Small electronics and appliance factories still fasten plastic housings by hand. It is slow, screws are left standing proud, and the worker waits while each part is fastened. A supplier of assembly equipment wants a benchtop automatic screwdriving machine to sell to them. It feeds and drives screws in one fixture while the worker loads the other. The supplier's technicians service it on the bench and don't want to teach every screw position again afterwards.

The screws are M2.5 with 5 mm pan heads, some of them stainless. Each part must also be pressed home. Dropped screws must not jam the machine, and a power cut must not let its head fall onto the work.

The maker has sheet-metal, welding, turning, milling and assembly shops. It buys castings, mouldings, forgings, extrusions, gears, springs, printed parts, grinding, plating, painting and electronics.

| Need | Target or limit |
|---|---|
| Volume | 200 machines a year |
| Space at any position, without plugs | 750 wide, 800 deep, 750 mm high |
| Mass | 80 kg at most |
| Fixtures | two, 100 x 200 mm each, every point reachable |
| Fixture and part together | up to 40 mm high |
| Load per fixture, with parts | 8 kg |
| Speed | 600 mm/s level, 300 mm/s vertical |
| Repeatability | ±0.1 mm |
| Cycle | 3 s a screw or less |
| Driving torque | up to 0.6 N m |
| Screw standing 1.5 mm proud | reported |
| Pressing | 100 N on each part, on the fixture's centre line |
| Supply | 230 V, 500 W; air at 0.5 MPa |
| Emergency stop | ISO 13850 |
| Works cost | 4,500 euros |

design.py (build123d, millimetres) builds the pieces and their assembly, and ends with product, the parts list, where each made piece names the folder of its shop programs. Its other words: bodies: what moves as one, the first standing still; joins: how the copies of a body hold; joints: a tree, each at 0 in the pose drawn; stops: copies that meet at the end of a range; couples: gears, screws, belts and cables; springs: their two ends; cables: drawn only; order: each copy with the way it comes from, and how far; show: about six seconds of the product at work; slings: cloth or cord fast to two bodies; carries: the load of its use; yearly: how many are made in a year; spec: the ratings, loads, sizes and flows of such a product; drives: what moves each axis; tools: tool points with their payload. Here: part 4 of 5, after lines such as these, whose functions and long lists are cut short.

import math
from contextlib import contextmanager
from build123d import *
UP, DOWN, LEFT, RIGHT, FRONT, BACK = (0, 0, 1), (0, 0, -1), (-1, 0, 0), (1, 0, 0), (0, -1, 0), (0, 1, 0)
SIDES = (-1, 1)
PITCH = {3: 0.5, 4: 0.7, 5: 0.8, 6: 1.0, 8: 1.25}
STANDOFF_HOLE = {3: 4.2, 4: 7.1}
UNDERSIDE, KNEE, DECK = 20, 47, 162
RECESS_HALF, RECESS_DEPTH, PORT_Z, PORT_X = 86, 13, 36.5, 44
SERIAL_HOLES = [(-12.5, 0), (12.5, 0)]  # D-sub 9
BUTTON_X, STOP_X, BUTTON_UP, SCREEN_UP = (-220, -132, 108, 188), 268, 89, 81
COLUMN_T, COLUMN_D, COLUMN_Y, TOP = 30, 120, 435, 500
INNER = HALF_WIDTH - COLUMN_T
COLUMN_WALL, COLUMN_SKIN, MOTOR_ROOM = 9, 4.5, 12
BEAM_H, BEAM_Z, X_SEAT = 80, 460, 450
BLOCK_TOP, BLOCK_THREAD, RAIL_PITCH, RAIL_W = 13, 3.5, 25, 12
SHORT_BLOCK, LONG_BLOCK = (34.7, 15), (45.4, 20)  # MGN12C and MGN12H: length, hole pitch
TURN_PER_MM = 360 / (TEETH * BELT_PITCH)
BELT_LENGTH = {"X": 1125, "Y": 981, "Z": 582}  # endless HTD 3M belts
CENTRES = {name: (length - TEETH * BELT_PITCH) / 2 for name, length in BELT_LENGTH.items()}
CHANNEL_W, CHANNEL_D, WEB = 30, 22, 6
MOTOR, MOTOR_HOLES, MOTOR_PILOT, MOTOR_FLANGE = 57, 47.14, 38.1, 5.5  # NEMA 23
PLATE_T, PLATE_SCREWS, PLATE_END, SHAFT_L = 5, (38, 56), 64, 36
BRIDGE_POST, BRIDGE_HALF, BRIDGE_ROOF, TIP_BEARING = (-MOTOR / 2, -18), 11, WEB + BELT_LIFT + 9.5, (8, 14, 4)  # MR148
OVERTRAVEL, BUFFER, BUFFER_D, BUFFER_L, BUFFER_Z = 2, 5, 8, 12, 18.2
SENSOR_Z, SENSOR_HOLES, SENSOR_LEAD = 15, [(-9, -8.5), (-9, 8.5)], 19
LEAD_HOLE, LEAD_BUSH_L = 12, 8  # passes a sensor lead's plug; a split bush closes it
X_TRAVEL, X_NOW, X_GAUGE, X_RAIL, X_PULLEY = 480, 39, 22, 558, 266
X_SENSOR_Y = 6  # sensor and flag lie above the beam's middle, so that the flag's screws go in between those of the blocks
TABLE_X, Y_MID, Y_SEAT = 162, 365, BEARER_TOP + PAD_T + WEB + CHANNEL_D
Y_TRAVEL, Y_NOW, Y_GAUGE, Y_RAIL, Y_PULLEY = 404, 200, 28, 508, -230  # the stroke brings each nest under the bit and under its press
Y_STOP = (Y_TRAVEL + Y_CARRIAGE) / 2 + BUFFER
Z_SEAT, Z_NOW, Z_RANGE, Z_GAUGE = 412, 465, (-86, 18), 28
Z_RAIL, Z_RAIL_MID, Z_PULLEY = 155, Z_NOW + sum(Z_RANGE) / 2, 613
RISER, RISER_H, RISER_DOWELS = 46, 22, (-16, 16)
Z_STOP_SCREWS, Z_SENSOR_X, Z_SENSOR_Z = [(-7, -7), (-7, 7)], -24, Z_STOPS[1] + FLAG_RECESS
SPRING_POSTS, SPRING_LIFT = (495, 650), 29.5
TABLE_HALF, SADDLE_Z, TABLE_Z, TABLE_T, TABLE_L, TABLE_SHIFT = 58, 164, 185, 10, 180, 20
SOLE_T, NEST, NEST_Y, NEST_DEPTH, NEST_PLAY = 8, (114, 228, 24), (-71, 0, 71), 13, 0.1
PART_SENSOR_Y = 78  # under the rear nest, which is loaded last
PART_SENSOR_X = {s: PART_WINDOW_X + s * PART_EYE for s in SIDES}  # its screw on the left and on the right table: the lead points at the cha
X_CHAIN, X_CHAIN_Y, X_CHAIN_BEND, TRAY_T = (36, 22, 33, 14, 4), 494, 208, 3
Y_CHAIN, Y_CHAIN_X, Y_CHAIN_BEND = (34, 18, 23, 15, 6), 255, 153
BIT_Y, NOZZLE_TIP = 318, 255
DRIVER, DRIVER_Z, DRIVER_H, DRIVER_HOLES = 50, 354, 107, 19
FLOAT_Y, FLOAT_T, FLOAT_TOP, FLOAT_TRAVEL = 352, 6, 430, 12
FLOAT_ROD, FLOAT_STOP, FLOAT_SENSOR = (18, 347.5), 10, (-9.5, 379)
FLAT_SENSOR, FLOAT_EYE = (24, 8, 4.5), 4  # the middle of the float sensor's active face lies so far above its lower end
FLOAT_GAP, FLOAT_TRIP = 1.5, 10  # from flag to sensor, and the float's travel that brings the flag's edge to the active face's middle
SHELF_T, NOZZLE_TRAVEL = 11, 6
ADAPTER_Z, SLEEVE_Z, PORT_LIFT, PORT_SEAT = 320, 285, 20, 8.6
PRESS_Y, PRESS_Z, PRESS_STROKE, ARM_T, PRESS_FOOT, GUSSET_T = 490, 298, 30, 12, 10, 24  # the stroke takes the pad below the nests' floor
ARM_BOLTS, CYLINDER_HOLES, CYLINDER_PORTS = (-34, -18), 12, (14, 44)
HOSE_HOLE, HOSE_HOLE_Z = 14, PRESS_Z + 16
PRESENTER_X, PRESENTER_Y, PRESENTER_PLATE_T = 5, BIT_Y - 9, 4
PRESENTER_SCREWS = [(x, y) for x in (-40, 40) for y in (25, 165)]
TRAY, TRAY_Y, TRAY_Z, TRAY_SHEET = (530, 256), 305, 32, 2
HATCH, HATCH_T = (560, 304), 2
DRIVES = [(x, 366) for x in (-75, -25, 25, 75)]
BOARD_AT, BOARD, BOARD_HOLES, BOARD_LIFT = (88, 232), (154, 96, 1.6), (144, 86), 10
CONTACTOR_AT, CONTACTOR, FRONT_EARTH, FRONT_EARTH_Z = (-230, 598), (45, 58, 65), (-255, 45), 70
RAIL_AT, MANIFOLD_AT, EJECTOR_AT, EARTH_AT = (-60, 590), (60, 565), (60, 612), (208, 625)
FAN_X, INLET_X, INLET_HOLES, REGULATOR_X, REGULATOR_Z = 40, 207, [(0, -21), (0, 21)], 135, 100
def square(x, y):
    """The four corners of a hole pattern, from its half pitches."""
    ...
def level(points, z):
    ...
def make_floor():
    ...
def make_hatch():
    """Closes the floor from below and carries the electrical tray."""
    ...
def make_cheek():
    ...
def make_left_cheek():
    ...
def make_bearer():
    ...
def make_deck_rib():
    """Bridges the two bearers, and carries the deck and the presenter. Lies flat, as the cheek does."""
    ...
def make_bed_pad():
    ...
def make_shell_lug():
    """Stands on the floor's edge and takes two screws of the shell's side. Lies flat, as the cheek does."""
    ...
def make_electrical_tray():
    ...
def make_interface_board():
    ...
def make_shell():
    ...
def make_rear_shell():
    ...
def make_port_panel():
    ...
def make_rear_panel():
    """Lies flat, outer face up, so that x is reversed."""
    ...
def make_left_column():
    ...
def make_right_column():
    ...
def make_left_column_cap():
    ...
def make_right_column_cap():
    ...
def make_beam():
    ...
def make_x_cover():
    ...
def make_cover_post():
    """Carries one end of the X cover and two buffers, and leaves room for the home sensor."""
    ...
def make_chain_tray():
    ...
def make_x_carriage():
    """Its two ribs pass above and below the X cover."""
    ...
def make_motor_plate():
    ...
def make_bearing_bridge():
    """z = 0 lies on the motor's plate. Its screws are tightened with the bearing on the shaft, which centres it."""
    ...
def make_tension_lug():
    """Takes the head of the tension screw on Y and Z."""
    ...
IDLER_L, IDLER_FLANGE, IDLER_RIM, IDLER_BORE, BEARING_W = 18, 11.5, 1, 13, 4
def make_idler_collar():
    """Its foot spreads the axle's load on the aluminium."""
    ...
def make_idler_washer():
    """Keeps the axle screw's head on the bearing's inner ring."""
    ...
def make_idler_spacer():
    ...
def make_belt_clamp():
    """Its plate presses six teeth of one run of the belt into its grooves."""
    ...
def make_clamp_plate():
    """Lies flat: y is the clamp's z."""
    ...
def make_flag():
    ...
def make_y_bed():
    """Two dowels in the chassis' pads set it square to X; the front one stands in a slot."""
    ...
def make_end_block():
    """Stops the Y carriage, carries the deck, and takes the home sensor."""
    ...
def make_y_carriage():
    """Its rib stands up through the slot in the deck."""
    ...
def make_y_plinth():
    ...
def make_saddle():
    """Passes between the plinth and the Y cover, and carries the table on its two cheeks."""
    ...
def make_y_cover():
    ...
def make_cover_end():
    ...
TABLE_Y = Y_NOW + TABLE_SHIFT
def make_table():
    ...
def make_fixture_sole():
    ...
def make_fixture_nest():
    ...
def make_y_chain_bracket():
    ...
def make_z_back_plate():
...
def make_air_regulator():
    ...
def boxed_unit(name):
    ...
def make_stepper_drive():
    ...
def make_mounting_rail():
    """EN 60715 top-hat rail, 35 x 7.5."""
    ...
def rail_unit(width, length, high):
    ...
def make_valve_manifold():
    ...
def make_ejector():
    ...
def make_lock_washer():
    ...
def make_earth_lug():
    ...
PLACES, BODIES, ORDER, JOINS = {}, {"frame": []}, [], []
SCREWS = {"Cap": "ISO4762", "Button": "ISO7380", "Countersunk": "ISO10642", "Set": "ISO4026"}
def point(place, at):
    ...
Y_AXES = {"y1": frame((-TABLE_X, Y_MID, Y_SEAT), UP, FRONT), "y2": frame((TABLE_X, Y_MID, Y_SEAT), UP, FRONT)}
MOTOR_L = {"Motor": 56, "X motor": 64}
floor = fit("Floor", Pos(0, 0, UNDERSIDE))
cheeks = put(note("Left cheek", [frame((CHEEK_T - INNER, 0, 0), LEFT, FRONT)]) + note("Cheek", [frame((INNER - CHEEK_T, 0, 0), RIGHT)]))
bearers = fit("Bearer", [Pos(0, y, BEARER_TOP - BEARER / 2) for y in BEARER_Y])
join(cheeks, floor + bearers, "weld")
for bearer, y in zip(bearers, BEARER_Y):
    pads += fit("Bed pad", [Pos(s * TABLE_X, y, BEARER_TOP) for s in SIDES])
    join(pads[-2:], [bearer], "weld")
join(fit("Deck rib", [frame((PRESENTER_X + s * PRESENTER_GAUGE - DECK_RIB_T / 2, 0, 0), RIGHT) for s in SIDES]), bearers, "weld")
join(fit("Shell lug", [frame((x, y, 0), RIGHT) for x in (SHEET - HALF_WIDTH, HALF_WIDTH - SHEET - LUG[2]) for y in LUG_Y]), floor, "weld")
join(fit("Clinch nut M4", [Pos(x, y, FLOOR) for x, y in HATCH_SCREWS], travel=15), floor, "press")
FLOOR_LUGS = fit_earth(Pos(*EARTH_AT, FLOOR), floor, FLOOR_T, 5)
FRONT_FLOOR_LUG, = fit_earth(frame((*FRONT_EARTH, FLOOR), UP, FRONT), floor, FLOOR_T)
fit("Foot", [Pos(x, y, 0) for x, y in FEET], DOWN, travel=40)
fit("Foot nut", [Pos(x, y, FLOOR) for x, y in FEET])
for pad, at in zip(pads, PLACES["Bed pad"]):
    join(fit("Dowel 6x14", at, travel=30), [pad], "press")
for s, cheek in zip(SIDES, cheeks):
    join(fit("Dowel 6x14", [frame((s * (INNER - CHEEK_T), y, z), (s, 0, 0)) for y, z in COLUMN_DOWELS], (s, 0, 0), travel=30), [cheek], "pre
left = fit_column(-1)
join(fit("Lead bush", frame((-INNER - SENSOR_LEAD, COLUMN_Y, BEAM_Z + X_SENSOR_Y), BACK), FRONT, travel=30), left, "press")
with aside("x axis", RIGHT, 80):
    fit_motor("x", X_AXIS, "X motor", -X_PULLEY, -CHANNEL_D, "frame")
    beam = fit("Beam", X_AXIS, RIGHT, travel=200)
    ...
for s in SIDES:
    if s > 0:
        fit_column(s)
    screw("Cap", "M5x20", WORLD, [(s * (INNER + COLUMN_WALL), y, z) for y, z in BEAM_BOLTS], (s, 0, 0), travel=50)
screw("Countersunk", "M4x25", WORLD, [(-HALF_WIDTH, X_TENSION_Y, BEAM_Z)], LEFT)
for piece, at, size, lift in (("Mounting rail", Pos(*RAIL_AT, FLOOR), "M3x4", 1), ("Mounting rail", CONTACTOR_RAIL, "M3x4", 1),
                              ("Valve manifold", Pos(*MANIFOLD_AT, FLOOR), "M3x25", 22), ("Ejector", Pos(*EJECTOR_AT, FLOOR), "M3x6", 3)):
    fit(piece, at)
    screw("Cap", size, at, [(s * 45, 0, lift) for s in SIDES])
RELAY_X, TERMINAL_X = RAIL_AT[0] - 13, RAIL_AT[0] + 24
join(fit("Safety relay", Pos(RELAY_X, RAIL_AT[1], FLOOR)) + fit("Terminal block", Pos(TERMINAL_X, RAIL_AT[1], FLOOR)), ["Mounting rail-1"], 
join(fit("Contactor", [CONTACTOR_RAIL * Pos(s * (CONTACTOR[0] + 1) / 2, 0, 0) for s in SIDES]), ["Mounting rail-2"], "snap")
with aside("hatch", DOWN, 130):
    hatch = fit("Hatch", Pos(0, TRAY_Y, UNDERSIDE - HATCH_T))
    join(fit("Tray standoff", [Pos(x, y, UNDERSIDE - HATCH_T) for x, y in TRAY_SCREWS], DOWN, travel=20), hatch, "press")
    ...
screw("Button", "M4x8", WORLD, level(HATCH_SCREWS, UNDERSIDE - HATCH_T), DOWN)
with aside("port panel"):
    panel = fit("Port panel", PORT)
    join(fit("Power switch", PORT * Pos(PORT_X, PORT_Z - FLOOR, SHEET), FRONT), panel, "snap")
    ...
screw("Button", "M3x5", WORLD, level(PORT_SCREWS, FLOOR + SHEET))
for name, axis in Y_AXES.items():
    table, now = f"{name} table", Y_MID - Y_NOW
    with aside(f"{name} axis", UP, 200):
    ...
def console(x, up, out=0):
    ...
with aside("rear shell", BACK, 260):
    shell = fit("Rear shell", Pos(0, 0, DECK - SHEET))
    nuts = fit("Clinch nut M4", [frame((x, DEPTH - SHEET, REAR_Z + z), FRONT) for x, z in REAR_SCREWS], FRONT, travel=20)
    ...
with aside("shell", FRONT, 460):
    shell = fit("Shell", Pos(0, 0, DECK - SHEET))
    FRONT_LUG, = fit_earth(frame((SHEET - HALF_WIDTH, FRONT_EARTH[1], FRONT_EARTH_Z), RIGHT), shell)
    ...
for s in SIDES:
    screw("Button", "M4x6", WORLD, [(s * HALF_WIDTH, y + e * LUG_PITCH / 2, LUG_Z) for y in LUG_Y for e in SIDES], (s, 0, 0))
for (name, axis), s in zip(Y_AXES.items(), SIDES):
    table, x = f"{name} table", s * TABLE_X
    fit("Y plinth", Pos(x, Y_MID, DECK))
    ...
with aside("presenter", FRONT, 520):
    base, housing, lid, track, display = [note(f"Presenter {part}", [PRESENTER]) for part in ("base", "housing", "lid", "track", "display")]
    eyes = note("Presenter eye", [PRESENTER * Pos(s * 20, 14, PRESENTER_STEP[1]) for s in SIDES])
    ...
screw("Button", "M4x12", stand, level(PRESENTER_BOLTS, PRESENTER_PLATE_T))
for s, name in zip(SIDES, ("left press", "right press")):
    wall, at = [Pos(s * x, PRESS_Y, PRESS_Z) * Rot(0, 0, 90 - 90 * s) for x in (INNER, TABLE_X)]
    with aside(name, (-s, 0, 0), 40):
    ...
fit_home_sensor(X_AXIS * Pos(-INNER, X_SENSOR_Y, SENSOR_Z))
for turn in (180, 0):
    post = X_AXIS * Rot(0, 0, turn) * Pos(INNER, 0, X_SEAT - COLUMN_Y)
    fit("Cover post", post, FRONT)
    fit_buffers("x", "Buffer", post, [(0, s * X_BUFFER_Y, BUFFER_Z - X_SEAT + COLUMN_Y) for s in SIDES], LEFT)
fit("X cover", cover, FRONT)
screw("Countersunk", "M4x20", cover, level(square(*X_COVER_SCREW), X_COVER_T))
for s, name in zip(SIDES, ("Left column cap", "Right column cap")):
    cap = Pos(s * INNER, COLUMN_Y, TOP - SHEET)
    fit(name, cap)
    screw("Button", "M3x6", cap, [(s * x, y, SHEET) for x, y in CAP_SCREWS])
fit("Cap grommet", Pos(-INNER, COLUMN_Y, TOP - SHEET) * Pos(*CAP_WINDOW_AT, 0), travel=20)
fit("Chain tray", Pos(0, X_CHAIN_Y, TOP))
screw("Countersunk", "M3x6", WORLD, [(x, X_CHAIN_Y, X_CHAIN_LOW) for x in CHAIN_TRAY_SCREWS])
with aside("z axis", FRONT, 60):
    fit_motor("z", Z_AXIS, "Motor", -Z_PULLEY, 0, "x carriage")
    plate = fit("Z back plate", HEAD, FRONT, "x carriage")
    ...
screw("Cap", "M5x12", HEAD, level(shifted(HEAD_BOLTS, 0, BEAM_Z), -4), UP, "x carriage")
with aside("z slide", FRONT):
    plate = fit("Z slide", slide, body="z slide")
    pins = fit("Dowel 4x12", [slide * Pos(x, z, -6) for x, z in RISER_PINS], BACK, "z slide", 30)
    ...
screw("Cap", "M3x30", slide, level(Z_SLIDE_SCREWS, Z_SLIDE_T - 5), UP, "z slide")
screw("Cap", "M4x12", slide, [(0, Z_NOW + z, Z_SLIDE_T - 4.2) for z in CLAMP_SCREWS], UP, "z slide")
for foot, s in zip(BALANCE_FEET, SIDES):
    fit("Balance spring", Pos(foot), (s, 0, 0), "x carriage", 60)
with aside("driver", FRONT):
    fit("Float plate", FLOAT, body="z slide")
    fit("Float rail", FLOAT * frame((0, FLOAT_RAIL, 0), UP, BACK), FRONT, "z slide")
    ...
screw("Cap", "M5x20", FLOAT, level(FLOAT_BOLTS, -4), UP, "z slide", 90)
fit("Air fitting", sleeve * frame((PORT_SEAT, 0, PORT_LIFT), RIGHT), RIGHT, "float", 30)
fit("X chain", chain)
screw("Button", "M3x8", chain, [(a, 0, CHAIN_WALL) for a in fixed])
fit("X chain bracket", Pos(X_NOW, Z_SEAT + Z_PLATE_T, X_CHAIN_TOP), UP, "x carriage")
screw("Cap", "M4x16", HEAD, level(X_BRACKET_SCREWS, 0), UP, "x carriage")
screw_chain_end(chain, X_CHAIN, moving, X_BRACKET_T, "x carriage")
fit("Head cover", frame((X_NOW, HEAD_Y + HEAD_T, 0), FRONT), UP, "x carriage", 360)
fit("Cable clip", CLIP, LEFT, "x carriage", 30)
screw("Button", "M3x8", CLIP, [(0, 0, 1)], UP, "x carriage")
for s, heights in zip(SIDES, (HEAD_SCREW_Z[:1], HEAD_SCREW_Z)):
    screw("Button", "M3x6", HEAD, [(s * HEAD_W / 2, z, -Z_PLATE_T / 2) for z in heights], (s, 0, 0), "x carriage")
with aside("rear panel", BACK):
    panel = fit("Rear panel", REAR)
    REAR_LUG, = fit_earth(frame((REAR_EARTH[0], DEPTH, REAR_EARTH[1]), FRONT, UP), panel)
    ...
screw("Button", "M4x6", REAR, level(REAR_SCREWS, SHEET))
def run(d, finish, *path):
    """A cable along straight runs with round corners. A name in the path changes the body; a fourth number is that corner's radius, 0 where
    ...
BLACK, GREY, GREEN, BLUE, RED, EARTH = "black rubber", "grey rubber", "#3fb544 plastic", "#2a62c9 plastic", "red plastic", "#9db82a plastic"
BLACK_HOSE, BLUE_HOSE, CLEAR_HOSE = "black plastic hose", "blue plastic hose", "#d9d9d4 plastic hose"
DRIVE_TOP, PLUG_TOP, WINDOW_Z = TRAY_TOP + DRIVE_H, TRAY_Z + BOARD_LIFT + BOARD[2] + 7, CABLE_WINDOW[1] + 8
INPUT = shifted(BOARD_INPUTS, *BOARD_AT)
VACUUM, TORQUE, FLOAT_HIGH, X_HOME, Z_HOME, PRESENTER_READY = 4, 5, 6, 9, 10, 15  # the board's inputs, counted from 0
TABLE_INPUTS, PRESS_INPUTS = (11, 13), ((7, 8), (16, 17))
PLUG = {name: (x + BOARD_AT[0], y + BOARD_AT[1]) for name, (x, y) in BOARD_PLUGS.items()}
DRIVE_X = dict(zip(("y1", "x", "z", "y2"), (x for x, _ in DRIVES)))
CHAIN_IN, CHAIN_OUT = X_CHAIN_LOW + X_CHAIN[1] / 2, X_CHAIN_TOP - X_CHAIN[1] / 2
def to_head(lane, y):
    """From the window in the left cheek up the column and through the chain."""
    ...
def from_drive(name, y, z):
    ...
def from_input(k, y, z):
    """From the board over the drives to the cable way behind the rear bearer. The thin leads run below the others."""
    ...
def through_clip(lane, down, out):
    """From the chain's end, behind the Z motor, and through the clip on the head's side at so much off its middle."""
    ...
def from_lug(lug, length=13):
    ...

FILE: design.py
def wiring():
    fan_x, fan_y = PLUG["fan"]
    sensor_x, sensor_y = X_NOW + FLOAT_SENSOR[0], FLOAT_Y - 3
    home_x, home_z = -INNER - SENSOR_LEAD, Z_SENSOR_Z + SENSOR_LEAD
    to_inlet, to_terminals, to_rear, to_shell, to_port = FLOOR_LUGS
    cables = [
        # mains
        run(6, BLACK, (INLET_X, 621, 93), (INLET_X, 600, 93), (245, 600, 93), (245, 600, 133), (245, 118, 133), (245, 118, PORT_Z), (48, 118, PORT_Z), (48, 31, PORT_Z)),
        run(6, BLACK, (40, 31, PORT_Z), (40, 108, PORT_Z), (236, 108, PORT_Z), (236, 108, 118), (236, 528, 118), (236, 528, 38), (-42, 528, 38), (-42, 560, 38)),
        run(3, EARTH, (EARTH_AT[0], 621, 80), (EARTH_AT[0], 597, 80), *from_lug(to_inlet)[::-1]),
        run(3, EARTH, *from_lug(to_terminals, 205), (-12, EARTH_AT[1], 90), (TERMINAL_X, 612, 90), (TERMINAL_X, 612, 73)),
        run(3, EARTH, *from_lug(to_rear), *from_lug(REAR_LUG, 23)[::-1]),
        run(3, EARTH, *from_lug(to_shell, 17), (240, 660.6, 31.5), *from_lug(SHELL_LUG)[::-1]),
        run(3, EARTH, *from_lug(to_port, 10), (264, 600, 32.3), (264, 600, 125), (264, 115, 125), (264, 115, 27.4), *from_lug(PORT_LUG, 75)[::-1]),
        run(3, EARTH, *from_lug(FRONT_FLOOR_LUG, 35.6), from_lug(FRONT_LUG)[0]),
        run(5, BLACK, (-30, 560, 50), (-30, 518, 50), (190, 518, 50), (190, 428.5, 50)),
        run(5, BLACK, (-42, 560, 50), (-42, 505, 50), (-230, 505, 50), (-230, 409.5, 50)),
        run(5, BLACK, (-36, 560, 68), (-36, 536, 68), (-245, 536, 68), (-245, 552.5, 68)),
        run(5, BLACK, (-253, 580, 88), (-253, 580, 106), (-253, 616, 106), (-253, 616, 88)),
        run(5, BLACK, (-243, 633, 88), (-243, 633, 148), (-243, 290, 148), (-243, 290, 101), (235, 290, 101), (235, 240, 101), (235, 240, 74)),
        # 36 V and 24 V
        run(4, BLUE, (-210, 409.5, 42), (-210, 552.5, 42)),
        run(4, BLUE, (-215, 583, 88), (-215, 583, 101), (-215, 613, 101), (-215, 613, 88)),
        run(4, BLUE, (-228, 633, 88), (-228, 633, 120), (-228, 425, 120), (-228, 425, 90), (-99, 425, 90), (-99, 425, 140), (-79, 376, 140), (-79, 376, DRIVE_TOP)),
        *[run(4, BLUE, (x + 6, 376, DRIVE_TOP), (x + 6, 376, 133), (x + 46, 376, 133), (x + 46, 376, DRIVE_TOP)) for x, _ in DRIVES[:3]],
        run(4, BLUE, (175, 299.5, 50), (175, 283, 50), (175, 283, 80), (*PLUG["supply"], 80), (*PLUG["supply"], PLUG_TOP + 3)),
        run(3, BLUE, (215, 428.5, 44), (215, 492, 44), (-66, 492, 44), (-66, 545, 44)),
        *[run(1.5, finish, (fan_x, fan_y + e, PLUG_TOP), (fan_x, fan_y + e, 88), (94, fan_y + e, 88), (94, fan_y + e, 122 + e), (94, 622, 122 + e), (76, 622, 122 + e), (76, 640, 122 + e))
          for finish, e in ((RED, -1.25), (BLACK, 1.25))],
        run(3, BLUE, (*INPUT[PRESENTER_READY], PLUG_TOP), (*INPUT[PRESENTER_READY], 80), (59, 298, 80), (59, 298, 140), (59, 530, 140), (PRESENTER_X, 530, 140), (PRESENTER_X, 530, 200), (PRESENTER_X, PRESENTER_Y + PRESENTER_L, 200)),
        # stop circuit, panel and control
        run(4, GREY, point(console(STOP_X, BUTTON_UP), (0, 0, -STOP_DEEP)), point(console(STOP_X, BUTTON_UP), (0, 0, -STOP_DEEP - 16)), (228, 99.6, 88.4), (228, 99.6, 125), (228, 500, 125), (228, 500, 38), (-78, 500, 38), (-78, 545, 38)),
        run(4, GREY, (-88, 545, 48), (-88, 528, 48), (-222, 528, 48), (-222, 552.5, 48)),
        run(3, GREY, (-259, 586, 70), (-269, 586, 70), (-269, 610, 70), (-259, 610, 70)),
        run(3, GREY, (-90, 555, 113), (-90, 555, 152), (-98, 265, 152), (-98, 265, 56)),
        run(3, BLUE, (-82, 575, 113), (-82, 575, 142), (33, 575, 142), (33, 575, 73)),
        run(5, GREY, point(console(-20, SCREEN_UP), (0, 0, -SCREEN_DEEP)), point(console(-20, SCREEN_UP), (0, 0, -SCREEN_DEEP - 22)), (-20, 118, 45), (-20, 187, 45)),
        run(5, GREY, (-PORT_X, 24.5, PORT_Z), (-PORT_X, 100, PORT_Z), (-PORT_X, 140, 45), (-PORT_X, 187, 45)),
        run(2, GREY, (-8, 232, 56), (-8, 232, 72), (*PLUG["card"], 72), (*PLUG["card"], PLUG_TOP + 2)),
        run(4, GREY, (*PLUG["valves"], PLUG_TOP), (*PLUG["valves"], 96), (99, PLUG["valves"][1], 96), (99, PLUG["valves"][1], 132), (99, 530, 132), (87, 565, 132), (87, 565, 73)),
        run(3, GREY, (*PLUG["driver"], PLUG_TOP), (*PLUG["driver"], 90), (185, PLUG["driver"][1], 90), (185, PLUG["driver"][1], 74)),
        run(4, GREY, (*INPUT[VACUUM], PLUG_TOP), (*INPUT[VACUUM], 144), (84, 300, 144), (84, 612, 144), (38, 612, 144), (38, 612, 75)),
        run(3, GREY, (*INPUT[TORQUE], PLUG_TOP), (*INPUT[TORQUE], 92), (195, INPUT[TORQUE][1], 92), (195, INPUT[TORQUE][1], 74)),
        # X axis and head
        run(5, BLACK, *from_drive("x", 530, WINDOW_Z), (-297, 530, WINDOW_Z), (-297, 530, 300), (-293, 543, 390), (-293, 543, 441)),
        run(3, GREY, *from_input(X_HOME, 493, WINDOW_Z), (-297, 493, WINDOW_Z), (-297, 493, 160), (home_x, 452, 380), (home_x, 452, BEAM_Z + X_SENSOR_Y), (home_x, COLUMN_Y - 0.5, BEAM_Z + X_SENSOR_Y)),
        run(5, BLACK, *from_drive("z", 523, WINDOW_Z), *to_head(11.5, 523), (X_NOW + 12, 505.5, CHAIN_OUT), (X_NOW + 12, 505.5, 622), (X_NOW + 12, Z_SEAT + WEB + PLATE_T + MOTOR_L["Motor"], 622)),
        run(3, BLACK, *from_input(Z_HOME, 510, WINDOW_Z), *to_head(1, 510), (X_NOW + Z_SENSOR_X, 495, CHAIN_OUT), (X_NOW + Z_SENSOR_X, 445, 548), (X_NOW + Z_SENSOR_X, 438, home_z),
            (X_NOW + Z_SENSOR_X, Z_SEAT - SENSOR_Z - 0.5, home_z)),
        run(6, GREEN, (200, 240, 74), (200, 240, 94), (200, 283, 94), (10, 283, 94), (10, 283, 135), (10, 516, 135), (10, 516, WINDOW_Z), *to_head(5.5, 516),
            *through_clip(5.5, -2.9, 0), (-40, 372, 636, 0), (-14, 344, 648, 0),
            "float", (30, 325, 635, 0), (55, 315, 592, 0), (X_NOW + 2, BIT_Y, 545, 0), (X_NOW, BIT_Y, DRIVER_Z + DRIVER_H + DRIVER_PLUG)),
        # the float sensor's lead is tied along the back of the driver's cable
        run(2, BLACK, *from_input(FLOAT_HIGH, 496.3, WINDOW_Z), *to_head(-13, 496.3), *through_clip(-13, 0.3, -4.2),
            (-37, 375, 635, 0), (-13, 348, 647, 0), "z slide", (29, 329, 634, 0), (53, 319, 592, 0), (X_NOW, BIT_Y + 7, 545, 0), (sensor_x + 4, 337, 505, 0), (sensor_x, sensor_y, 470), (sensor_x, sensor_y, FLOAT_SENSOR[1] + 12)),
        # air
        run(6, BLUE_HOSE, (REGULATOR_X, 655, REGULATOR_Z), (REGULATOR_X, 635, REGULATOR_Z), (REGULATOR_X, 635, 34), (REGULATOR_X, 565, 34), (110, 565, 34)),
        run(6, BLUE_HOSE, (60, 587.5, 34), (60, 602, 34)),
        run(4, BLACK_HOSE, (90, 612, 53), (90, 612, WINDOW_Z), (90, 505, WINDOW_Z), *to_head(-4, 505), *through_clip(-4, 2.2, 3), (-52, 374, 622, 0), (-34, 346, 638, 0),
            "float", (8, 320, 632, 0), (45, 291, 588, 0), (55, 281, 500, 0), (63, 280, 360, 0), (76, 287, 292, 0), (90, 307, 287, 0), (84, BIT_Y, SLEEVE_Z + PORT_LIFT, 0), (X_NOW + PORT_SEAT + FITTING, BIT_Y, SLEEVE_Z + PORT_LIFT)),
        # a spare hose for a blow feeder hangs free; its valve stays shut
        run(4, BLACK_HOSE, (78, 542.5, 34), (78, 500, 34), (78, 500, WINDOW_Z), *to_head(-9, 500), *through_clip(-9, 3.5, -1.3), (-47, 368, 616, 0), (-36, 336, 634, 0),
            (10, 313, 628, 0), (50, 275, 548, 0), (38, 271, 450, 0), (8, 272, 364, 0), (-32, 272, 285, 0), (-68, 272, 244)),
    ]
    for k, x in enumerate(BUTTON_X):
        bend = point(console(x, BUTTON_UP), (0, 0, -BUTTON_DEEP - 18 - 4 * k))
        cables.append(run(3, GREY, point(console(x, BUTTON_UP), (0, 0, -BUTTON_DEEP)), bend, (42 + 5 * k, *bend[1:]), (42 + 5 * k, bend[1], 116), (42 + 5 * k, 172, 116), (*INPUT[k], 116), (*INPUT[k], PLUG_TOP)))
    for k, x in enumerate(DRIVE_X.values()):
        cables.append(run(3, GREY, (24 * k - 90, 255, 56), (24 * k - 90, 255, 136), (x, 336, 136), (x, 336, DRIVE_TOP)))
    for name, s, k, switches in zip(Y_AXES, SIDES, TABLE_INPUTS, PRESS_INPUTS):
        x, lane, bend, r = s * TABLE_X, s * Y_CHAIN_X, Y_CHAIN_BEND - 0.93 * Y_CHAIN[2], 0.9 * Y_CHAIN[2]
        low, high, groove = DECK + Y_CHAIN[1] / 2, DECK + Y_CHAIN[1] / 2 + 2 * Y_CHAIN[2], (TABLE_Y + PART_SENSOR_Y, TABLE_Z + 7.3)
        cables += [
            run(5, BLACK, *from_drive(name, 512, 58), (x, 512, 58), (x, Y_MID - Y_PULLEY - MOTOR / 2, 58)),
            run(3, GREY, *from_input(k, 600, 154), (s * 100, 600, 154), (s * 100, 651, 154), (x, 651, 154), (x, Y_MID + Y_STOP + SENSOR_LEAD + 2, 154)),
            run(3, GREY, *from_input(k + 1, 522, 66), (lane, 522, 66), (lane, 522, low), (lane, bend, low, r), f"{name} table", (lane, bend, high, r),
                (lane, 322, high), (s * 240, 322, groove[1]), (s * 234, *groove), (x + PART_SENSOR_X[s] + s * FLAT_SENSOR[0] / 2, *groove)),
        ]
        for e, z in zip(SIDES, CYLINDER_PORTS):
            port, y, start = 48 + 12 * s + 6 * e, 500 + 3 * e, x + s * (CYLINDER / 2 + FITTING)
            cables.append(run(4, CLEAR_HOSE, (port, 542.5, 34), (port, y + 10, 34), (port, y + 10, 74), (s * 240, y, 74, 40), (s * 296, y, 74), (s * 296, y, 140), (s * 296, PRESS_Y + 2.5 * e, 220),
                              (s * 296, PRESS_Y + 2.5 * e, PRESS_Z + 18), (s * 262, PRESS_Y + 2.5 * e, PRESS_Z + 18, 40), (start + s * 20, PRESS_Y, PRESS_Z + z, 40), (start, PRESS_Y, PRESS_Z + z)))
        for e, z, switch in zip(SIDES, SWITCH_Z, switches):  # the reed switches' leads are tied along the back of the arm
            y, eye, end, face = 518 + 1.25 * e, (PRESS_Y + 1.5 * e, HOSE_HOLE_Z - 3), x + e * SWITCH_GROOVE, PRESS_Y + CYLINDER / 2
            drop, along = s * 252 - 1.25 * e, PRESS_Z - ARM_T / 2 + 1.25 * e * s
            cables.append(run(2, GREY, *from_input(switch, y, 74), (s * 292, y, 74), (s * 292, y, 125), (s * 292, eye[0], 220), (s * 292, *eye), (s * 268, *eye), (drop, face + 4, eye[1]),
                              (drop, face + 4, along), (x + s * 30, face + 4, along), (end, face + 9, along), (end, face + 9, PRESS_Z + z), (end, face + 1.5, PRESS_Z + z)))
    return cables


def copies(piece, shape):
    return [place * shape for place in PLACES[piece]]


def made(name, material, finish, **more):
    return {name: {"folder": name.lower().replace(" ", "_"), "material": material, "finish": finish, **more}}


def bought(name, what, material=None, finish=None, grams=None, threads=None, **more):
    entry = {"bought": what, "material": material, "finish": finish, "grams": grams, "threads": threads, **more}
    return {name: {key: value for key, value in entry.items() if value}}


def threads(m, points, way, length, male=False, pitch=None):
    return [{"male": male, "d": m, "pitch": pitch or PITCH[m], "from": p, "to": tuple(Vector(p) + Vector(way) * length)} for p in points]


if __name__ == "__main__":
    assembly = Compound(children=[
        *copies("Floor", make_floor()),  # Floor
        *copies("Cheek", make_cheek()),  # Cheek
        *copies("Left cheek", make_left_cheek()),  # Left cheek
        *copies("Bearer", make_bearer()),  # Bearer
        *copies("Bed pad", make_bed_pad()),  # Bed pad
        *copies("Deck rib", make_deck_rib()),  # Deck rib
        *copies("Shell lug", make_shell_lug()),  # Shell lug
        *copies("Clinch nut M4", clinch_nut(4, 7.9, 2)),  # Clinch nut M4
        *copies("Main earth stud", stud(16)),  # Main earth stud
        *copies("Lock washer", make_lock_washer()),  # Lock washer
        *copies("Earth lug", make_earth_lug()),  # Earth lug
        *copies("Nut M4", nut(7, 4, 3.2)),  # Nut M4
        *copies("Foot", make_foot()),  # Foot
        *copies("Foot nut", nut(13, 8, 6.8)),  # Foot nut
        *copies("Dowel 6x14", dowel(6, 14)),  # Dowel 6x14
        *copies("Left column", make_left_column()),  # Left column
        *copies("Cable entry", make_cable_entry()),  # Cable entry
        *copies("Hose bush", ring(HOSE_HOLE, 11.5, 0, COLUMN_WALL)),  # Hose bush
        *copies("Lead bush", ring(LEAD_HOLE, 3.2, 0, LEAD_BUSH_L)),  # Lead bush
        *copies("Right column", make_right_column()),  # Right column
        *copies("Mounting rail", make_mounting_rail()),  # Mounting rail
        *copies("Valve manifold", make_valve_manifold()),  # Valve manifold
        *copies("Ejector", make_ejector()),  # Ejector
        *copies("Safety relay", rail_unit(45, 90, 90)),  # Safety relay
        *copies("Terminal block", rail_unit(24, 60, 50)),  # Terminal block
        *copies("Contactor", rail_unit(*CONTACTOR)),  # Contactor
        *copies("Port panel", make_port_panel()),  # Port panel
        *copies("Power switch", make_power_switch()),  # Power switch
        *copies("Serial socket", make_serial_socket()),  # Serial socket
        *copies("Earth stud", stud(8)),  # Earth stud
        *copies("Motor stator", motor_case(MOTOR_L["Motor"])),  # Motor stator
        *copies("Motor rotor", motor_rotor(MOTOR_L["Motor"])),  # Motor rotor
        *copies("Motor plate", make_motor_plate()),  # Motor plate
        *copies("Pulley", make_pulley()),  # Pulley
        *copies("Y bed", make_y_bed()),  # Y bed
        *copies("Idler collar", make_idler_collar()),  # Idler collar
        *copies("Bearing inner ring", ring(7.6, 5, 0, BEARING_W)),  # Bearing inner ring
        *copies("Bearing outer ring", ring(IDLER_BORE, 7.7, 0, BEARING_W)),  # Bearing outer ring
        *copies("Idler", make_idler()),  # Idler
        *copies("Idler spacer", make_idler_spacer()),  # Idler spacer
        *copies("Idler washer", make_idler_washer()),  # Idler washer
        *copies("Y belt", belt(CENTRES["Y"])),  # Y belt
        *copies("Belt clamp", make_belt_clamp()),  # Belt clamp
        *copies("Clamp plate", make_clamp_plate()),  # Clamp plate
        *copies("Bearing bridge", make_bearing_bridge()),  # Bearing bridge
        *copies("Tip bearing inner ring", ring(10.2, TIP_BEARING[0], 0, TIP_BEARING[2])),  # Tip bearing inner ring
        *copies("Tip bearing outer ring", ring(TIP_BEARING[1], 10.3, 0, TIP_BEARING[2])),  # Tip bearing outer ring
        *copies("Tension lug", make_tension_lug()),  # Tension lug
        *copies("Y rail", guide_rail(Y_RAIL)),  # Y rail
        *copies("Short block", guide_block(SHORT_BLOCK[0], square(SHORT_BLOCK[1] / 2, 10))),  # Short block
        *copies("Y carriage", make_y_carriage()),  # Y carriage
        *copies("Flag", make_flag()),  # Flag
        *copies("End block", make_end_block()),  # End block
        *copies("Buffer", buffer(BUFFER_D, BUFFER_L)),  # Buffer
        *copies("Home sensor", make_home_sensor()),  # Home sensor
        *copies("Shell", make_shell()),  # Shell
        *copies("Rear shell", make_rear_shell()),  # Rear shell
        *copies("Clinch nut M3", clinch_nut(3, 6.3, 1.5)),  # Clinch nut M3
        *copies("Grommet", make_grommet()),  # Grommet
        *copies("Touch panel", make_touch_panel()),  # Touch panel
        *copies("Touch glass", make_touch_glass()),  # Touch glass
        *copies("Panel clamp", make_panel_clamp()),  # Panel clamp
        *copies("Push button", make_push_button()),  # Push button
        *copies("Button nut", nut(22, 19, 3)),  # Button nut
        *copies("Stop guard", make_stop_guard()),  # Stop guard
        *copies("Stop switch", make_stop_switch()),  # Stop switch
        *copies("Stop mushroom", make_stop_mushroom()),  # Stop mushroom
        *copies("Stop nut", nut(27, 22, 5)),  # Stop nut
        *copies("Y plinth", make_y_plinth()),  # Y plinth
        *copies("Cover end", make_cover_end()),  # Cover end
        *copies("Saddle", make_saddle()),  # Saddle
        *copies("Y cover", make_y_cover()),  # Y cover
        *copies("Table", make_table()),  # Table
        *copies("Part sensor", make_flat_sensor()),  # Part sensor
        *copies("Dowel 6x24", dowel(6, 24)),  # Dowel 6x24
        *copies("Y chain", energy_chain(*Y_CHAIN)),  # Y chain
        *copies("Y chain bracket", make_y_chain_bracket()),  # Y chain bracket
        *copies("Lock nut M3", make_lock_nut()),  # Lock nut M3
        *copies("Fixture sole", make_fixture_sole()),  # Fixture sole
        *copies("Fixture nest", make_fixture_nest()),  # Fixture nest
        *copies("Workpiece", make_workpiece()),  # Workpiece
        *copies("Presenter base", make_presenter_base()),  # Presenter base
        *copies("Presenter housing", make_presenter_housing()),  # Presenter housing
        *copies("Presenter lid", make_presenter_lid()),  # Presenter lid
        *copies("Presenter track", make_presenter_track()),  # Presenter track
        *copies("Presenter display", make_presenter_display()),  # Presenter display
        *copies("Presenter eye", make_presenter_eye()),  # Presenter eye
        *copies("Presenter plate", make_presenter_plate()),  # Presenter plate
        *copies("Press bracket", make_press_bracket()),  # Press bracket
        *copies("Press cylinder", make_press_cylinder()),  # Press cylinder
        *copies("Press rod", make_press_rod()),  # Press rod
        *copies("Reed switch", make_reed_switch()),  # Reed switch
        *copies("Air fitting", make_air_fitting()),  # Air fitting
        *copies("Press arm", make_press_arm()),  # Press arm
        *copies("Press pad", make_press_pad()),  # Press pad
        *copies("X motor stator", motor_case(MOTOR_L["X motor"])),  # X motor stator
        *copies("X motor rotor", motor_rotor(MOTOR_L["X motor"])),  # X motor rotor
        *copies("Beam", make_beam()),  # Beam
        *copies("X belt", belt(CENTRES["X"])),  # X belt
        *copies("X rail", guide_rail(X_RAIL)),  # X rail
        *copies("X carriage", make_x_carriage()),  # X carriage
        *copies("Dowel 5x12", dowel(5, 12)),  # Dowel 5x12
        *copies("Cover post", make_cover_post()),  # Cover post
        *copies("X cover", make_x_cover()),  # X cover
        *copies("Left column cap", make_left_column_cap()),  # Left column cap
        *copies("Right column cap", make_right_column_cap()),  # Right column cap
        *copies("Cap grommet", make_cap_grommet()),  # Cap grommet
        *copies("Chain tray", make_chain_tray()),  # Chain tray
        *copies("Z back plate", make_z_back_plate()),  # Z back plate
        *copies("Z belt", belt(CENTRES["Z"])),  # Z belt
        *copies("Z rail", guide_rail(Z_RAIL)),  # Z rail
        *copies("Long block", guide_block(LONG_BLOCK[0], square(LONG_BLOCK[1] / 2, 10))),  # Long block

        *copies("Z stop", make_z_stop()),  # Z stop
        *copies("Z buffer", buffer(6, BUFFER)),  # Z buffer
        *copies("Z sensor block", make_z_sensor_block()),  # Z sensor block
        *copies("Long spring post", spring_post(SPRING_LIFT)),  # Long spring post
        *copies("Belt guard", make_belt_guard()),  # Belt guard
        *copies("Z riser", make_z_riser()),  # Z riser
        *copies("Z slide", make_z_slide()),  # Z slide
        *copies("Dowel 4x12", dowel(4, 12)),  # Dowel 4x12
        *copies("Short spring post", spring_post(BLOCK_TOP + RISER_H - SPRING_LIFT)),  # Short spring post
        *copies("Balance spring", make_balance_spring()),  # Balance spring
        *copies("Float plate", make_float_plate()),  # Float plate
        *copies("Float rail", guide_rail(75, 9, 6.5, 20, 3.5)),  # Float rail
        *copies("Float sensor", make_flat_sensor()),  # Float sensor
        *copies("Float block", guide_block(39.9, square(8, 7.5), 20, 10, (9, 6.5), 2, 3)),  # Float block
        *copies("Driver bracket", make_driver_bracket()),  # Driver bracket
        *copies("Float flag", make_float_flag()),  # Float flag
        *copies("Flag screw, thread lock", make_screw("ISO4762", 3, 6)),  # Flag screw, thread lock
        *copies("Float spring", make_float_spring()),  # Float spring
        *copies("Shoulder screw", make_shoulder_screw()),  # Shoulder screw
        *copies("Driver nose", make_driver_nose()),  # Driver nose
        *copies("Driver body", make_driver_body()),  # Driver body
        *copies("Driver cap", make_driver_cap()),  # Driver cap
        *copies("Driver spindle", make_driver_spindle()),  # Driver spindle
        *copies("Bit magnet", make_bit_magnet()),  # Bit magnet
        *copies("Bit", make_bit()),  # Bit
        *copies("Nose adapter", make_nose_adapter()),  # Nose adapter
        *copies("Vacuum sleeve", make_vacuum_sleeve()),  # Vacuum sleeve
        *copies("Guide bush", make_guide_bush()),  # Guide bush
        *copies("Nozzle spring", make_nozzle_spring()),  # Nozzle spring
        *copies("Nozzle", make_nozzle()),  # Nozzle
        *copies("Front piece", make_front_piece()),  # Front piece
        *copies("X chain", energy_chain(*X_CHAIN)),  # X chain
        *copies("X chain bracket", make_x_chain_bracket()),  # X chain bracket
        *copies("Head cover", make_head_cover()),  # Head cover
        *copies("Cable clip", make_cable_clip()),  # Cable clip
        *copies("Hatch", make_hatch()),  # Hatch
        *copies("Tray standoff", ring(STANDOFF_HOLE[4], 4, 0, TRAY_Z - UNDERSIDE + HATCH_T)),  # Tray standoff
        *copies("Electrical tray", make_electrical_tray()),  # Electrical tray
        *copies("Board standoff", ring(STANDOFF_HOLE[3], 3, 0, BOARD_LIFT)),  # Board standoff
        *copies("Motor supply", boxed_unit("Motor supply")),  # Motor supply
        *copies("Logic supply", boxed_unit("Logic supply")),  # Logic supply
        *copies("Driver controller", boxed_unit("Driver controller")),  # Driver controller
        *copies("Motion card", boxed_unit("Motion card")),  # Motion card
        *copies("Stepper drive", make_stepper_drive()),  # Stepper drive
        *copies("Interface board", make_interface_board()),  # Interface board
        *copies("Rear panel", make_rear_panel()),  # Rear panel
        *copies("Fan", make_fan()),  # Fan
        *copies("Mains inlet", make_mains_inlet()),  # Mains inlet
        *copies("Nut M3", nut(5.5, 3, 2.4)),  # Nut M3
        *copies("Air regulator", make_air_regulator()),  # Air regulator
        *copies("Button screw M3x5", make_screw("ISO7380", 3, 5)),  # Button screw M3x5
        *copies("Button screw M3x6", make_screw("ISO7380", 3, 6)),  # Button screw M3x6
        *copies("Button screw M3x8", make_screw("ISO7380", 3, 8)),  # Button screw M3x8
        *copies("Button screw M3x10", make_screw("ISO7380", 3, 10)),  # Button screw M3x10
        *copies("Button screw M3x12", make_screw("ISO7380", 3, 12)),  # Button screw M3x12
        *copies("Button screw M3x25", make_screw("ISO7380", 3, 25)),  # Button screw M3x25
        *copies("Button screw M4x6", make_screw("ISO7380", 4, 6)),  # Button screw M4x6
        *copies("Button screw M4x8", make_screw("ISO7380", 4, 8)),  # Button screw M4x8
        *copies("Button screw M4x10", make_screw("ISO7380", 4, 10)),  # Button screw M4x10
        *copies("Button screw M4x12", make_screw("ISO7380", 4, 12)),  # Button screw M4x12
        *copies("Button screw M4x16", make_screw("ISO7380", 4, 16)),  # Button screw M4x16
        *copies("Button screw M5x30", make_screw("ISO7380", 5, 30)),  # Button screw M5x30
        *copies("Cap screw M3x4", make_screw("ISO4762", 3, 4)),  # Cap screw M3x4
        *copies("Cap screw M3x6", make_screw("ISO4762", 3, 6)),  # Cap screw M3x6
        *copies("Cap screw M3x8", make_screw("ISO4762", 3, 8)),  # Cap screw M3x8
        *copies("Cap screw M3x10", make_screw("ISO4762", 3, 10)),  # Cap screw M3x10
        *copies("Cap screw M3x16", make_screw("ISO4762", 3, 16)),  # Cap screw M3x16
        *copies("Cap screw M3x25", make_screw("ISO4762", 3, 25)),  # Cap screw M3x25
        *copies("Cap screw M3x30", make_screw("ISO4762", 3, 30)),  # Cap screw M3x30
        *copies("Cap screw M4x6", make_screw("ISO4762", 4, 6)),  # Cap screw M4x6
        *copies("Cap screw M4x8", make_screw("ISO4762", 4, 8)),  # Cap screw M4x8
        *copies("Cap screw M4x10", make_screw("ISO4762", 4, 10)),  # Cap screw M4x10
        *copies("Cap screw M4x12", make_screw("ISO4762", 4, 12)),  # Cap screw M4x12
        *copies("Cap screw M4x16", make_screw("ISO4762", 4, 16)),  # Cap screw M4x16
        *copies("Cap screw M4x20", make_screw("ISO4762", 4, 20)),  # Cap screw M4x20
        *copies("Cap screw M4x25", make_screw("ISO4762", 4, 25)),  # Cap screw M4x25
        *copies("Cap screw M5x12", make_screw("ISO4762", 5, 12)),  # Cap screw M5x12
        *copies("Cap screw M5x16", make_screw("ISO4762", 5, 16)),  # Cap screw M5x16
        *copies("Cap screw M5x20", make_screw("ISO4762", 5, 20)),  # Cap screw M5x20
        *copies("Cap screw M5x25", make_screw("ISO4762", 5, 25)),  # Cap screw M5x25
        *copies("Cap screw M6x12", make_screw("ISO4762", 6, 12)),  # Cap screw M6x12
        *copies("Cap screw M6x16", make_screw("ISO4762", 6, 16)),  # Cap screw M6x16
        *copies("Countersunk screw M3x6", make_screw("ISO10642", 3, 6)),  # Countersunk screw M3x6
        *copies("Countersunk screw M3x8", make_screw("ISO10642", 3, 8)),  # Countersunk screw M3x8
        *copies("Countersunk screw M3x10", make_screw("ISO10642", 3, 10)),  # Countersunk screw M3x10
        *copies("Countersunk screw M4x20", make_screw("ISO10642", 4, 20)),  # Countersunk screw M4x20
        *copies("Countersunk screw M4x25", make_screw("ISO10642", 4, 25)),  # Countersunk screw M4x25
        *copies("Countersunk screw M5x16", make_screw("ISO10642", 5, 16)),  # Countersunk screw M5x16
        *copies("Set screw M3x8", make_screw("ISO4026", 3, 8)),  # Set screw M3x8
        *copies("Set screw M4x5", make_screw("ISO4026", 4, 5)),  # Set screw M4x5
    ])

ALU, PROFILE, STEEL, DC01 = "aluminium 6061-T6", "aluminium 6063-T6", "mild steel S235", "steel DC01"
WHITE, SILVER, DARK = "#f1f2ef paint", "#dcdee1 anodised aluminium", "#1d1e21 plastic"
DRIVER_NAME = "servo screwdriver 24 V 100 W, brushless with planetary gear and encoder, 0.6 N m (1.2 peak), 1000 rpm, magnetic 1/4 inch bit holder"
PRESENTER_NAME = "rotary screw presenter for M2.5, 24 V 12 W"
STOP_NAME = "emergency stop button 22 mm, twist release, 2 NC contacts 6 A"
SCREEN_NAME = "4.3 inch touch panel 24 V 4 W"
CYLINDER_NAME = "compact air cylinder, bore 20, stroke 30, magnetic piston, through rod with stroke adjuster, two reed switches 24 V fitted"
MOTOR_NAME = "stepper motor NEMA 23, 57 x 56, 1.3 N m, 3 A, shaft 8 x 36"
X_MOTOR_NAME = "stepper motor NEMA 23, 57 x 64, 1.8 N m, 4 A, shaft 8 x 36"
SLIDES = {  # body, way, range, the ratio of the pulley's turn to it
    "x": ("x carriage", RIGHT, [-X_TRAVEL / 2 - X_NOW, X_TRAVEL / 2 - X_NOW], -TURN_PER_MM),
    "y1": ("y1 table", BACK, [Y_MID - Y_TRAVEL / 2 - Y_NOW, Y_MID + Y_TRAVEL / 2 - Y_NOW], TURN_PER_MM),
    "y2": ("y2 table", BACK, [Y_MID - Y_TRAVEL / 2 - Y_NOW, Y_MID + Y_TRAVEL / 2 - Y_NOW], TURN_PER_MM),
    "z": ("z slide", UP, list(Z_RANGE), TURN_PER_MM),
}
Z_CLEAR = {"z": {"after": {"x": 51, "y2": SLIDES["y2"][2][0]}}}  # the head goes right down beside the presenter, not over it
PICK = {"x": PRESENTER_X - X_NOW, "z": DECK + PRESENTER_PLATE_T + PRESENTER_STEP[1] + 0.5 - NOZZLE_TIP}
WORK_Y, WORK_Z = BIT_Y - TABLE_Y - NEST_Y[0], TABLE_Z + TABLE_T + SOLE_T + NEST[2] - NEST_DEPTH + 10.5 - NOZZLE_TIP
Z_UP = Z_RANGE[1] - OVERTRAVEL
# Z's depth is taught 1 mm short of where the float sensor switches on a seated screw, so that a raised screw switches it.
BIT_OUT, SEATED = 3.8, FLOAT_TRIP - 1  # how far nozzle and float have given when a screw is home
PRESS_WORK = TABLE_Z + TABLE_T + SOLE_T + NEST[2] - (PRESS_Z + PAD_TOP - PAD_H)


def drive_a_screw(table, x, turns):
    """Picks a screw off the presenter and drives it into the workpiece, while that table comes in and the other goes out."""
    other = {"y1": "y2", "y2": "y1"}[table]
    return [
        {"move": {"x": PICK["x"], table: WORK_Y + 10, other: SLIDES[other][2][0] + OVERTRAVEL}, "seconds": 0.6},
        {"move": {"z": PICK["z"]}, "seconds": 0.2},
        {"move": {"z": Z_UP}, "seconds": 0.2},
        {"move": {"x": x - X_NOW}, "seconds": 0.5},
        {"move": {"z": WORK_Z + 6}, "seconds": 0.25},
        {"move": {"z": WORK_Z, "spindle": -360 * (turns - 2)}, "seconds": 0.3, "steady": True},
        {"move": {"z": WORK_Z - BIT_OUT - SEATED, "nozzle": BIT_OUT, "float": SEATED, "spindle": -360 * turns}, "seconds": 0.2, "steady": True},
        {"move": {"z": Z_UP, "nozzle": 0, "float": 0}, "seconds": 0.25},
    ]


def press_the_work(table, press):
    return [
        {"move": {table: PRESS_Y - TABLE_Y - NEST_Y[0]}, "seconds": 0.5},
        {"move": {press: PRESS_WORK}, "seconds": 0.2},
        {"move": {press: 0}, "seconds": 0.2},
    ]


product = {
    "name": "Twin-table benchtop screwdriving robot",
    "yearly": 200,
    "pieces": {
        **made("Floor", STEEL, "#3a3c3f paint"),
        **made("Cheek", STEEL, "#3a3c3f paint"),
        **made("Bearer", STEEL, "#3a3c3f paint"),
        **made("Bed pad", STEEL, "#3a3c3f paint"),
        **made("Deck rib", STEEL, "#3a3c3f paint"),
        **made("Shell lug", STEEL, "#3a3c3f paint"),
        **made("Hatch", "galvanised steel DX51D", "zinc steel"),
        **made("Electrical tray", "galvanised steel DX51D", "zinc steel"),
        **made("Interface board", "FR4", "green plastic"),
        **made("Shell", DC01, WHITE),
        **made("Rear shell", DC01, WHITE),
        **made("Y plinth", "aluminium 5052-H32", WHITE),
        **made("Port panel", DC01, WHITE),
        **made("Rear panel", DC01, WHITE),
        **made("Head cover", DC01, WHITE),
        **made("Y chain bracket", DC01, WHITE),
        **made("Belt guard", DC01, WHITE),
        **made("X chain bracket", ALU, SILVER),
        **made("Flag", DC01, "zinc steel"),
        **made("Clamp plate", DC01, "zinc steel"),
        **made("Motor plate", STEEL, "zinc steel"),
        **{k: v for name in ("Left column", "Right column", "Beam", "X cover", "Chain tray", "Y bed", "Y cover") for k, v in made(name, PROFILE, SILVER).items()},
        **{k: v for name in ("Left column cap", "Right column cap", "Presenter plate") for k, v in made(name, "aluminium 5052-H32", SILVER).items()},
        **{k: v for name in ("Cover post", "X carriage", "Bearing bridge", "Tension lug", "Belt clamp", "End block", "Y carriage", "Saddle", "Table", "Z back plate", "Z stop", "Z sensor block",
                             "Z riser", "Z slide", "Driver bracket", "Press bracket", "Press arm") for k, v in made(name, ALU, SILVER).items()},
        **made("Cover end", ALU, WHITE),
        **made("Float plate", ALU, "black anodised"),
        **made("Fixture sole", "phenolic laminate", "#e07a2c plastic"),
        **made("Fixture nest", "phenolic laminate", "#c2552b plastic"),
        **made("Idler collar", "stainless steel 303", "stainless steel"),
        **made("Idler washer", "stainless steel 303", "stainless steel"),
        **made("Idler spacer", "stainless steel 303", "stainless steel"),
        **made("Nose adapter", "stainless steel 303", "stainless steel", threads=threads(NOSE_THREAD, [(0, 0, ADAPTER_L)], DOWN, NOSE_THREAD_L, pitch=FINE_PITCH)),
        **made("Vacuum sleeve", "stainless steel 303", "stainless steel", threads=threads(FRONT_THREAD, [(0, 0, SPRING_FOOT)], DOWN, SPRING_FOOT - SLEEVE_BORES[0][1], pitch=FINE_PITCH)),
        **made("Front piece", "brass C360", "brass", threads=threads(FRONT_THREAD, [(0, 0, FRONT_THREAD_L)], DOWN, FRONT_THREAD_L - FRONT_PILOT[1] - RELIEF, True, FINE_PITCH)),
        **made("Nozzle", "stainless steel 303", "stainless steel"),
        **made("Float spring", "spring steel", "steel"),
        **made("Nozzle spring", "spring steel", "steel"),
        **made("Balance spring", "spring steel", "steel"),
        **made("Left cheek", STEEL, "#3a3c3f paint"),
        **made("Float flag", DC01, "zinc steel"),
        # guides and drives
        **bought("X rail", f"profile rail MGN12, {X_RAIL} long", "steel", "steel", 365),
        **bought("Y rail", f"profile rail MGN12, {Y_RAIL} long", "steel", "steel", 330),
        **bought("Z rail", f"profile rail MGN12, {Z_RAIL} long", "steel", "steel", 101),
        **bought("Float rail", "profile rail MGN9, 75 long", "steel", "steel", 28),
        **bought("Short block", "recirculating ball block MGN12C with wipers", "steel", "steel", 34, threads(3, level(square(SHORT_BLOCK[1] / 2, 10), BLOCK_TOP), DOWN, BLOCK_THREAD)),
        **bought("Long block", "recirculating ball block MGN12H with wipers", "steel", "steel", 54, threads(3, level(square(LONG_BLOCK[1] / 2, 10), BLOCK_TOP), DOWN, BLOCK_THREAD)),
        **bought("Float block", "recirculating ball block MGN9H with wipers", "steel", "steel", 26, threads(3, level(square(8, 7.5), 10), DOWN, 3)),
        **bought("Motor stator", MOTOR_NAME, "steel", "black paint", 530),
        **bought("Motor rotor", MOTOR_NAME, "steel", "steel", 190),
        **bought("X motor stator", X_MOTOR_NAME, "steel", "black paint", 650),
        **bought("X motor rotor", X_MOTOR_NAME, "steel", "steel", 240),
        **bought("Pulley", "timing pulley HTD 3M, 20 teeth, 15 wide, bore 8", "aluminium", "aluminium", 14, threads(4, [(9, 0, 3.5)], LEFT, 5.5) + threads(4, [(0, 9, 3.5)], FRONT, 5.5)),
        **{k: v for name, length in BELT_LENGTH.items() for k, v in bought(
            f"{name} belt", f"endless timing belt HTD {length}-3M-15, glass cord", "rubber", "black rubber", round(0.036 * length)).items()},
        **bought("Idler", "toothed idler HTD 3M, 20 teeth, 15 wide, bored for two 695 bearings", "aluminium", "aluminium", 7),
        **bought("Tip bearing inner ring", "sealed ball bearing MR148, 8 x 14 x 4", "steel", "steel"),
        **bought("Tip bearing outer ring", "sealed ball bearing MR148, 8 x 14 x 4", "steel", "steel"),
        **bought("Bearing inner ring", "BEARING 695"),
        **bought("Bearing outer ring", "BEARING 695"),
        **bought("Buffer", "polyurethane buffer 8 x 12 on an M3 steel stud", "steel", "#d9b23a plastic", threads=threads(3, ORIGIN, DOWN, 5, True)),
        **bought("Z buffer", "polyurethane buffer 6 x 5 on an M3 steel stud", "steel", "#d9b23a plastic", threads=threads(3, ORIGIN, DOWN, 5, True)),
        **bought("Long spring post", "spring anchor with groove, M4 x 35", "steel", "steel", threads=threads(4, ORIGIN, DOWN, 7, True)),
        **bought("Short spring post", "spring anchor with groove, M4 x 10", "steel", "steel", threads=threads(4, ORIGIN, DOWN, 7, True)),
        **bought("Shoulder screw", "shoulder screw 4 x 76, M3", "steel", "steel", threads=threads(3, [(0, 0, DRIVER_Z - FLOAT_TOP)], DOWN, 7, True)),
        # the chains bend at their pins
        **{k: v for name, size, grams in (("X chain", X_CHAIN, 150), ("Y chain", Y_CHAIN, 100)) for k, v in bought(
            name, f"energy chain {size[1]} x {size[0]}, radius {size[2]}, with end links", "PA6", "#26282c plastic", grams, flexible=True).items()},
        # screwdriver, presenter and presses
        **bought("Driver nose", DRIVER_NAME, "aluminium", DARK, 90, threads(4, level(square(DRIVER_HOLES, DRIVER_HOLES), 0), UP, 8) + threads(NOSE_THREAD, [(0, 0, -SHELF_T)], DOWN, NOSE_ENGAGED, True, FINE_PITCH)),
        **bought("Driver body", DRIVER_NAME, "aluminium", "#1aa5df paint", 400),
        **bought("Driver cap", DRIVER_NAME, "aluminium", DARK, 45),
        **bought("Driver spindle", DRIVER_NAME, "steel", "steel", 220),
        **bought("Bit magnet", "neodymium magnet 6 x 6 of the bit holder", "steel", "chrome"),
        **bought("Bit", "hardened power bit PH1, 1/4 inch hex ISO 1173 E 6.3, ground 4 mm blade, 90 long", "steel", "steel", 12),
        **bought("Guide bush", "oil-impregnated sintered bronze flanged bush 4 x 7 x 8", "bronze", "bronze"),
        **bought("Air fitting", "push-in fitting M5 for 4 mm tube", "brass", "chrome", threads=threads(5, ORIGIN, DOWN, 4, True)),
        **bought("Presenter base", PRESENTER_NAME, "steel", DARK, 500),
        **bought("Presenter housing", PRESENTER_NAME, "steel", WHITE, 1900, threads(4, level(PRESENTER_SCREWS, 9), UP, 9)),
        **bought("Presenter lid", PRESENTER_NAME, "plastic", "#4a4d50 plastic", 25),
        **bought("Presenter track", PRESENTER_NAME, "steel", "stainless steel", 500),
        **bought("Presenter display", PRESENTER_NAME, "plastic", "#3c4458 plastic"),
        **bought("Presenter eye", PRESENTER_NAME, "plastic", DARK),
        **bought("Press cylinder", CYLINDER_NAME, "aluminium", "aluminium", 160, threads(4, level(square(CYLINDER_HOLES, CYLINDER_HOLES), 0), UP, 9) + threads(5, [(CYLINDER / 2, 0, z) for z in CYLINDER_PORTS], LEFT, 6)),
        **bought("Press rod", CYLINDER_NAME, "steel", "steel", 98, threads(6, [(0, 0, PAD_TOP)], DOWN, 10, True)),
        **bought("Reed switch", CYLINDER_NAME, "plastic", DARK),
        **bought("Press pad", "polyurethane press pad 32 x 18 with M6 insert", "plastic", "#d6dc62 plastic", 16, threads(6, ORIGIN, DOWN, 11)),
        **bought("Workpiece", "the customer's moulded housing", "ABS", DARK, prop=True),
        **bought("Air regulator", "air filter regulator with water separator and gauge, 0.5 MPa", "aluminium", "aluminium", 260, threads(4, [(s * 14, 0, 0) for s in SIDES], UP, 10)),
        **bought("Valve manifold", "manifold with four spring-return 5/2 solenoid valves, 24 V 2 W each, and exhaust throttles", "aluminium", "aluminium", 420),
        **bought("Ejector", "vacuum ejector with filter and pressure switch, 24 V", "plastic", "grey plastic", 95),
        # electrics
        **bought("Motor supply", "enclosed power supply 230 V to 36 V, 350 W", "aluminium", "aluminium", 760, threads(4, level(square(25, 75), 0), UP, 5)),
        **bought("Logic supply", "enclosed power supply 230 V to 24 V, 100 W", "aluminium", "aluminium", 340, threads(4, level(square(16.5, 39), 0), UP, 5)),
        **bought("Driver controller", "screwdriver servo driver with its power supply, 230 V to 24 V, 120 W", "aluminium", "#33363a paint", 450, threads(4, level(square(30, 35), 0), UP, 5)),
        **bought("Motion card", "four-axis motion card in its case, 24 V 5 W", "steel", "#33363a paint", 350, threads(4, level(square(60, 35), 0), UP, 5)),
        **bought("Stepper drive", "stepper drive 20 to 50 V, 4.2 A", "aluminium", DARK, 280),
        **bought("Mounting rail", "top-hat rail EN 60715, 35 x 7.5 x 104", "steel", "zinc steel"),
        **bought("Safety relay", "two-channel safety relay with feedback loop, 24 V coil, 3 NO contacts 6 A and a signal contact", "PA6", "#e3c21c plastic", 280),
        **bought("Contactor", "mini contactor, 24 V 3 W coil, three poles 20 A (230 V AC or 48 V DC, making 110 A) and a mirror contact", "PA6", "grey plastic", 220),
        **bought("Terminal block", "rail terminals L, N and PE, 24 A", "PA6", "grey plastic", 45),
        **bought("Earth lug", "ring terminal M4", "copper", "tin"),
        **bought("Mains inlet", "IEC C14 inlet 230 V with 4 A slow fuse and filter", "plastic", DARK, 70),
        **bought("Fan", "fan 80 x 25, 24 V 2 W", "plastic", DARK, 75, threads(4, level(square(35.75, 35.75), 0), DOWN, 25)),
        **bought("Power switch", "two-pole rocker switch 250 V 10 A", "PA6", "#a5182c plastic"),
        **bought("Serial socket", "D-sub 9 panel socket with M3 inserts", "steel", "steel", 8, threads(3, level(SERIAL_HOLES, 0), DOWN, 4)),
        **bought("Touch panel", SCREEN_NAME, "plastic", "#55575e plastic", 260, threads(3, level(SCREEN_CLAMP_HOLES, -SCREEN_DEEP), UP, 8)),
        **bought("Touch glass", SCREEN_NAME, "glass", "#c3d2e6 plastic", 18),
        **bought("Panel clamp", "mounting clamp for a touch panel", "steel", "zinc steel"),
        **bought("Push button", "metal push button 19 mm, 24 V 2 A", "stainless steel", "stainless steel", 22, threads(19, ORIGIN, DOWN, 12, True, 1)),
        **bought("Button nut", "panel nut M19 x 1", "brass", "chrome", threads=threads(19, ORIGIN, UP, 3, pitch=1)),
        **bought("Stop switch", STOP_NAME, "plastic", DARK, 40, threads(22, ORIGIN, DOWN, 14, True, 1.5)),
        **bought("Stop mushroom", STOP_NAME, "plastic", "#d63c3c plastic"),
        **bought("Stop guard", "guard collar for a 22 mm stop button", "plastic", "#e8d21f plastic"),
        **bought("Stop nut", "panel nut M22 x 1.5", "plastic", DARK, threads=threads(22, ORIGIN, UP, 5, pitch=1.5)),
        **bought("Home sensor", "slotted optical sensor 24 V, NPN, with plug", "plastic", DARK),
        **bought("Part sensor", "flat reflective sensor 24 V, NPN", "plastic", DARK),
        **bought("Float sensor", "flat inductive sensor 24 V, NPN, shielded, front sensing near its tip, range 3 mm on steel, with a pigtail and plug", "plastic", DARK),
        **bought("Grommet", "cable grommet 8 x 12", "rubber", "black rubber"),
        **bought("Cable entry", "slotted cable entry grommet 50 x 40", "rubber", "black rubber"),
        **bought("Cap grommet", "oblong cable grommet 17 x 38", "rubber", "black rubber"),
        **bought("Hose bush", "rubber cable bush 11.5 x 14 x 9", "rubber", "black rubber"),
        **bought("Cable clip", "P-clip 12 mm", "PA6", DARK),
        **bought("Lead bush", "split rubber cable bush 3 x 12 x 8", "rubber", "black rubber"),
        # fasteners
        **bought("Foot", "machine foot 50 mm with rubber sole, M8", "steel", "stainless steel", 130, threads(8, [(0, 0, UNDERSIDE)], UP, 15, True)),
        **bought("Foot nut", "ISO4032 M8"),
        **bought("Lock washer", "serrated lock washer DIN 6798 A, M4", "steel", "zinc steel"),
        **bought("Nut M4", "ISO4032 M4"),
        **bought("Nut M3", "ISO4032 M3"),
        **bought("Lock nut M3", "ISO10511 M3"),
        **bought("Main earth stud", "STUD M4x16"),
        **bought("Earth stud", "STUD M4x8"),
        **bought("Tray standoff", "STANDOFF M4x14"),
        **bought("Board standoff", "STANDOFF M3x10"),
        **bought("Clinch nut M4", "CLINCH M4"),
        **bought("Clinch nut M3", "CLINCH M3"),
        **bought("Flag screw, thread lock", "ISO4762 M3x6", finish="stainless steel"),
        **{name: {"bought": "ISO2338 " + name.split()[1]} for name in PLACES if name.startswith("Dowel")},
        **{name: {"bought": f"{SCREWS[name.split()[0]]} {name.split()[2]}", "finish": "stainless steel"} for name in PLACES if " screw M" in name},
    },
    "bodies": BODIES,
    "joins": JOINS,
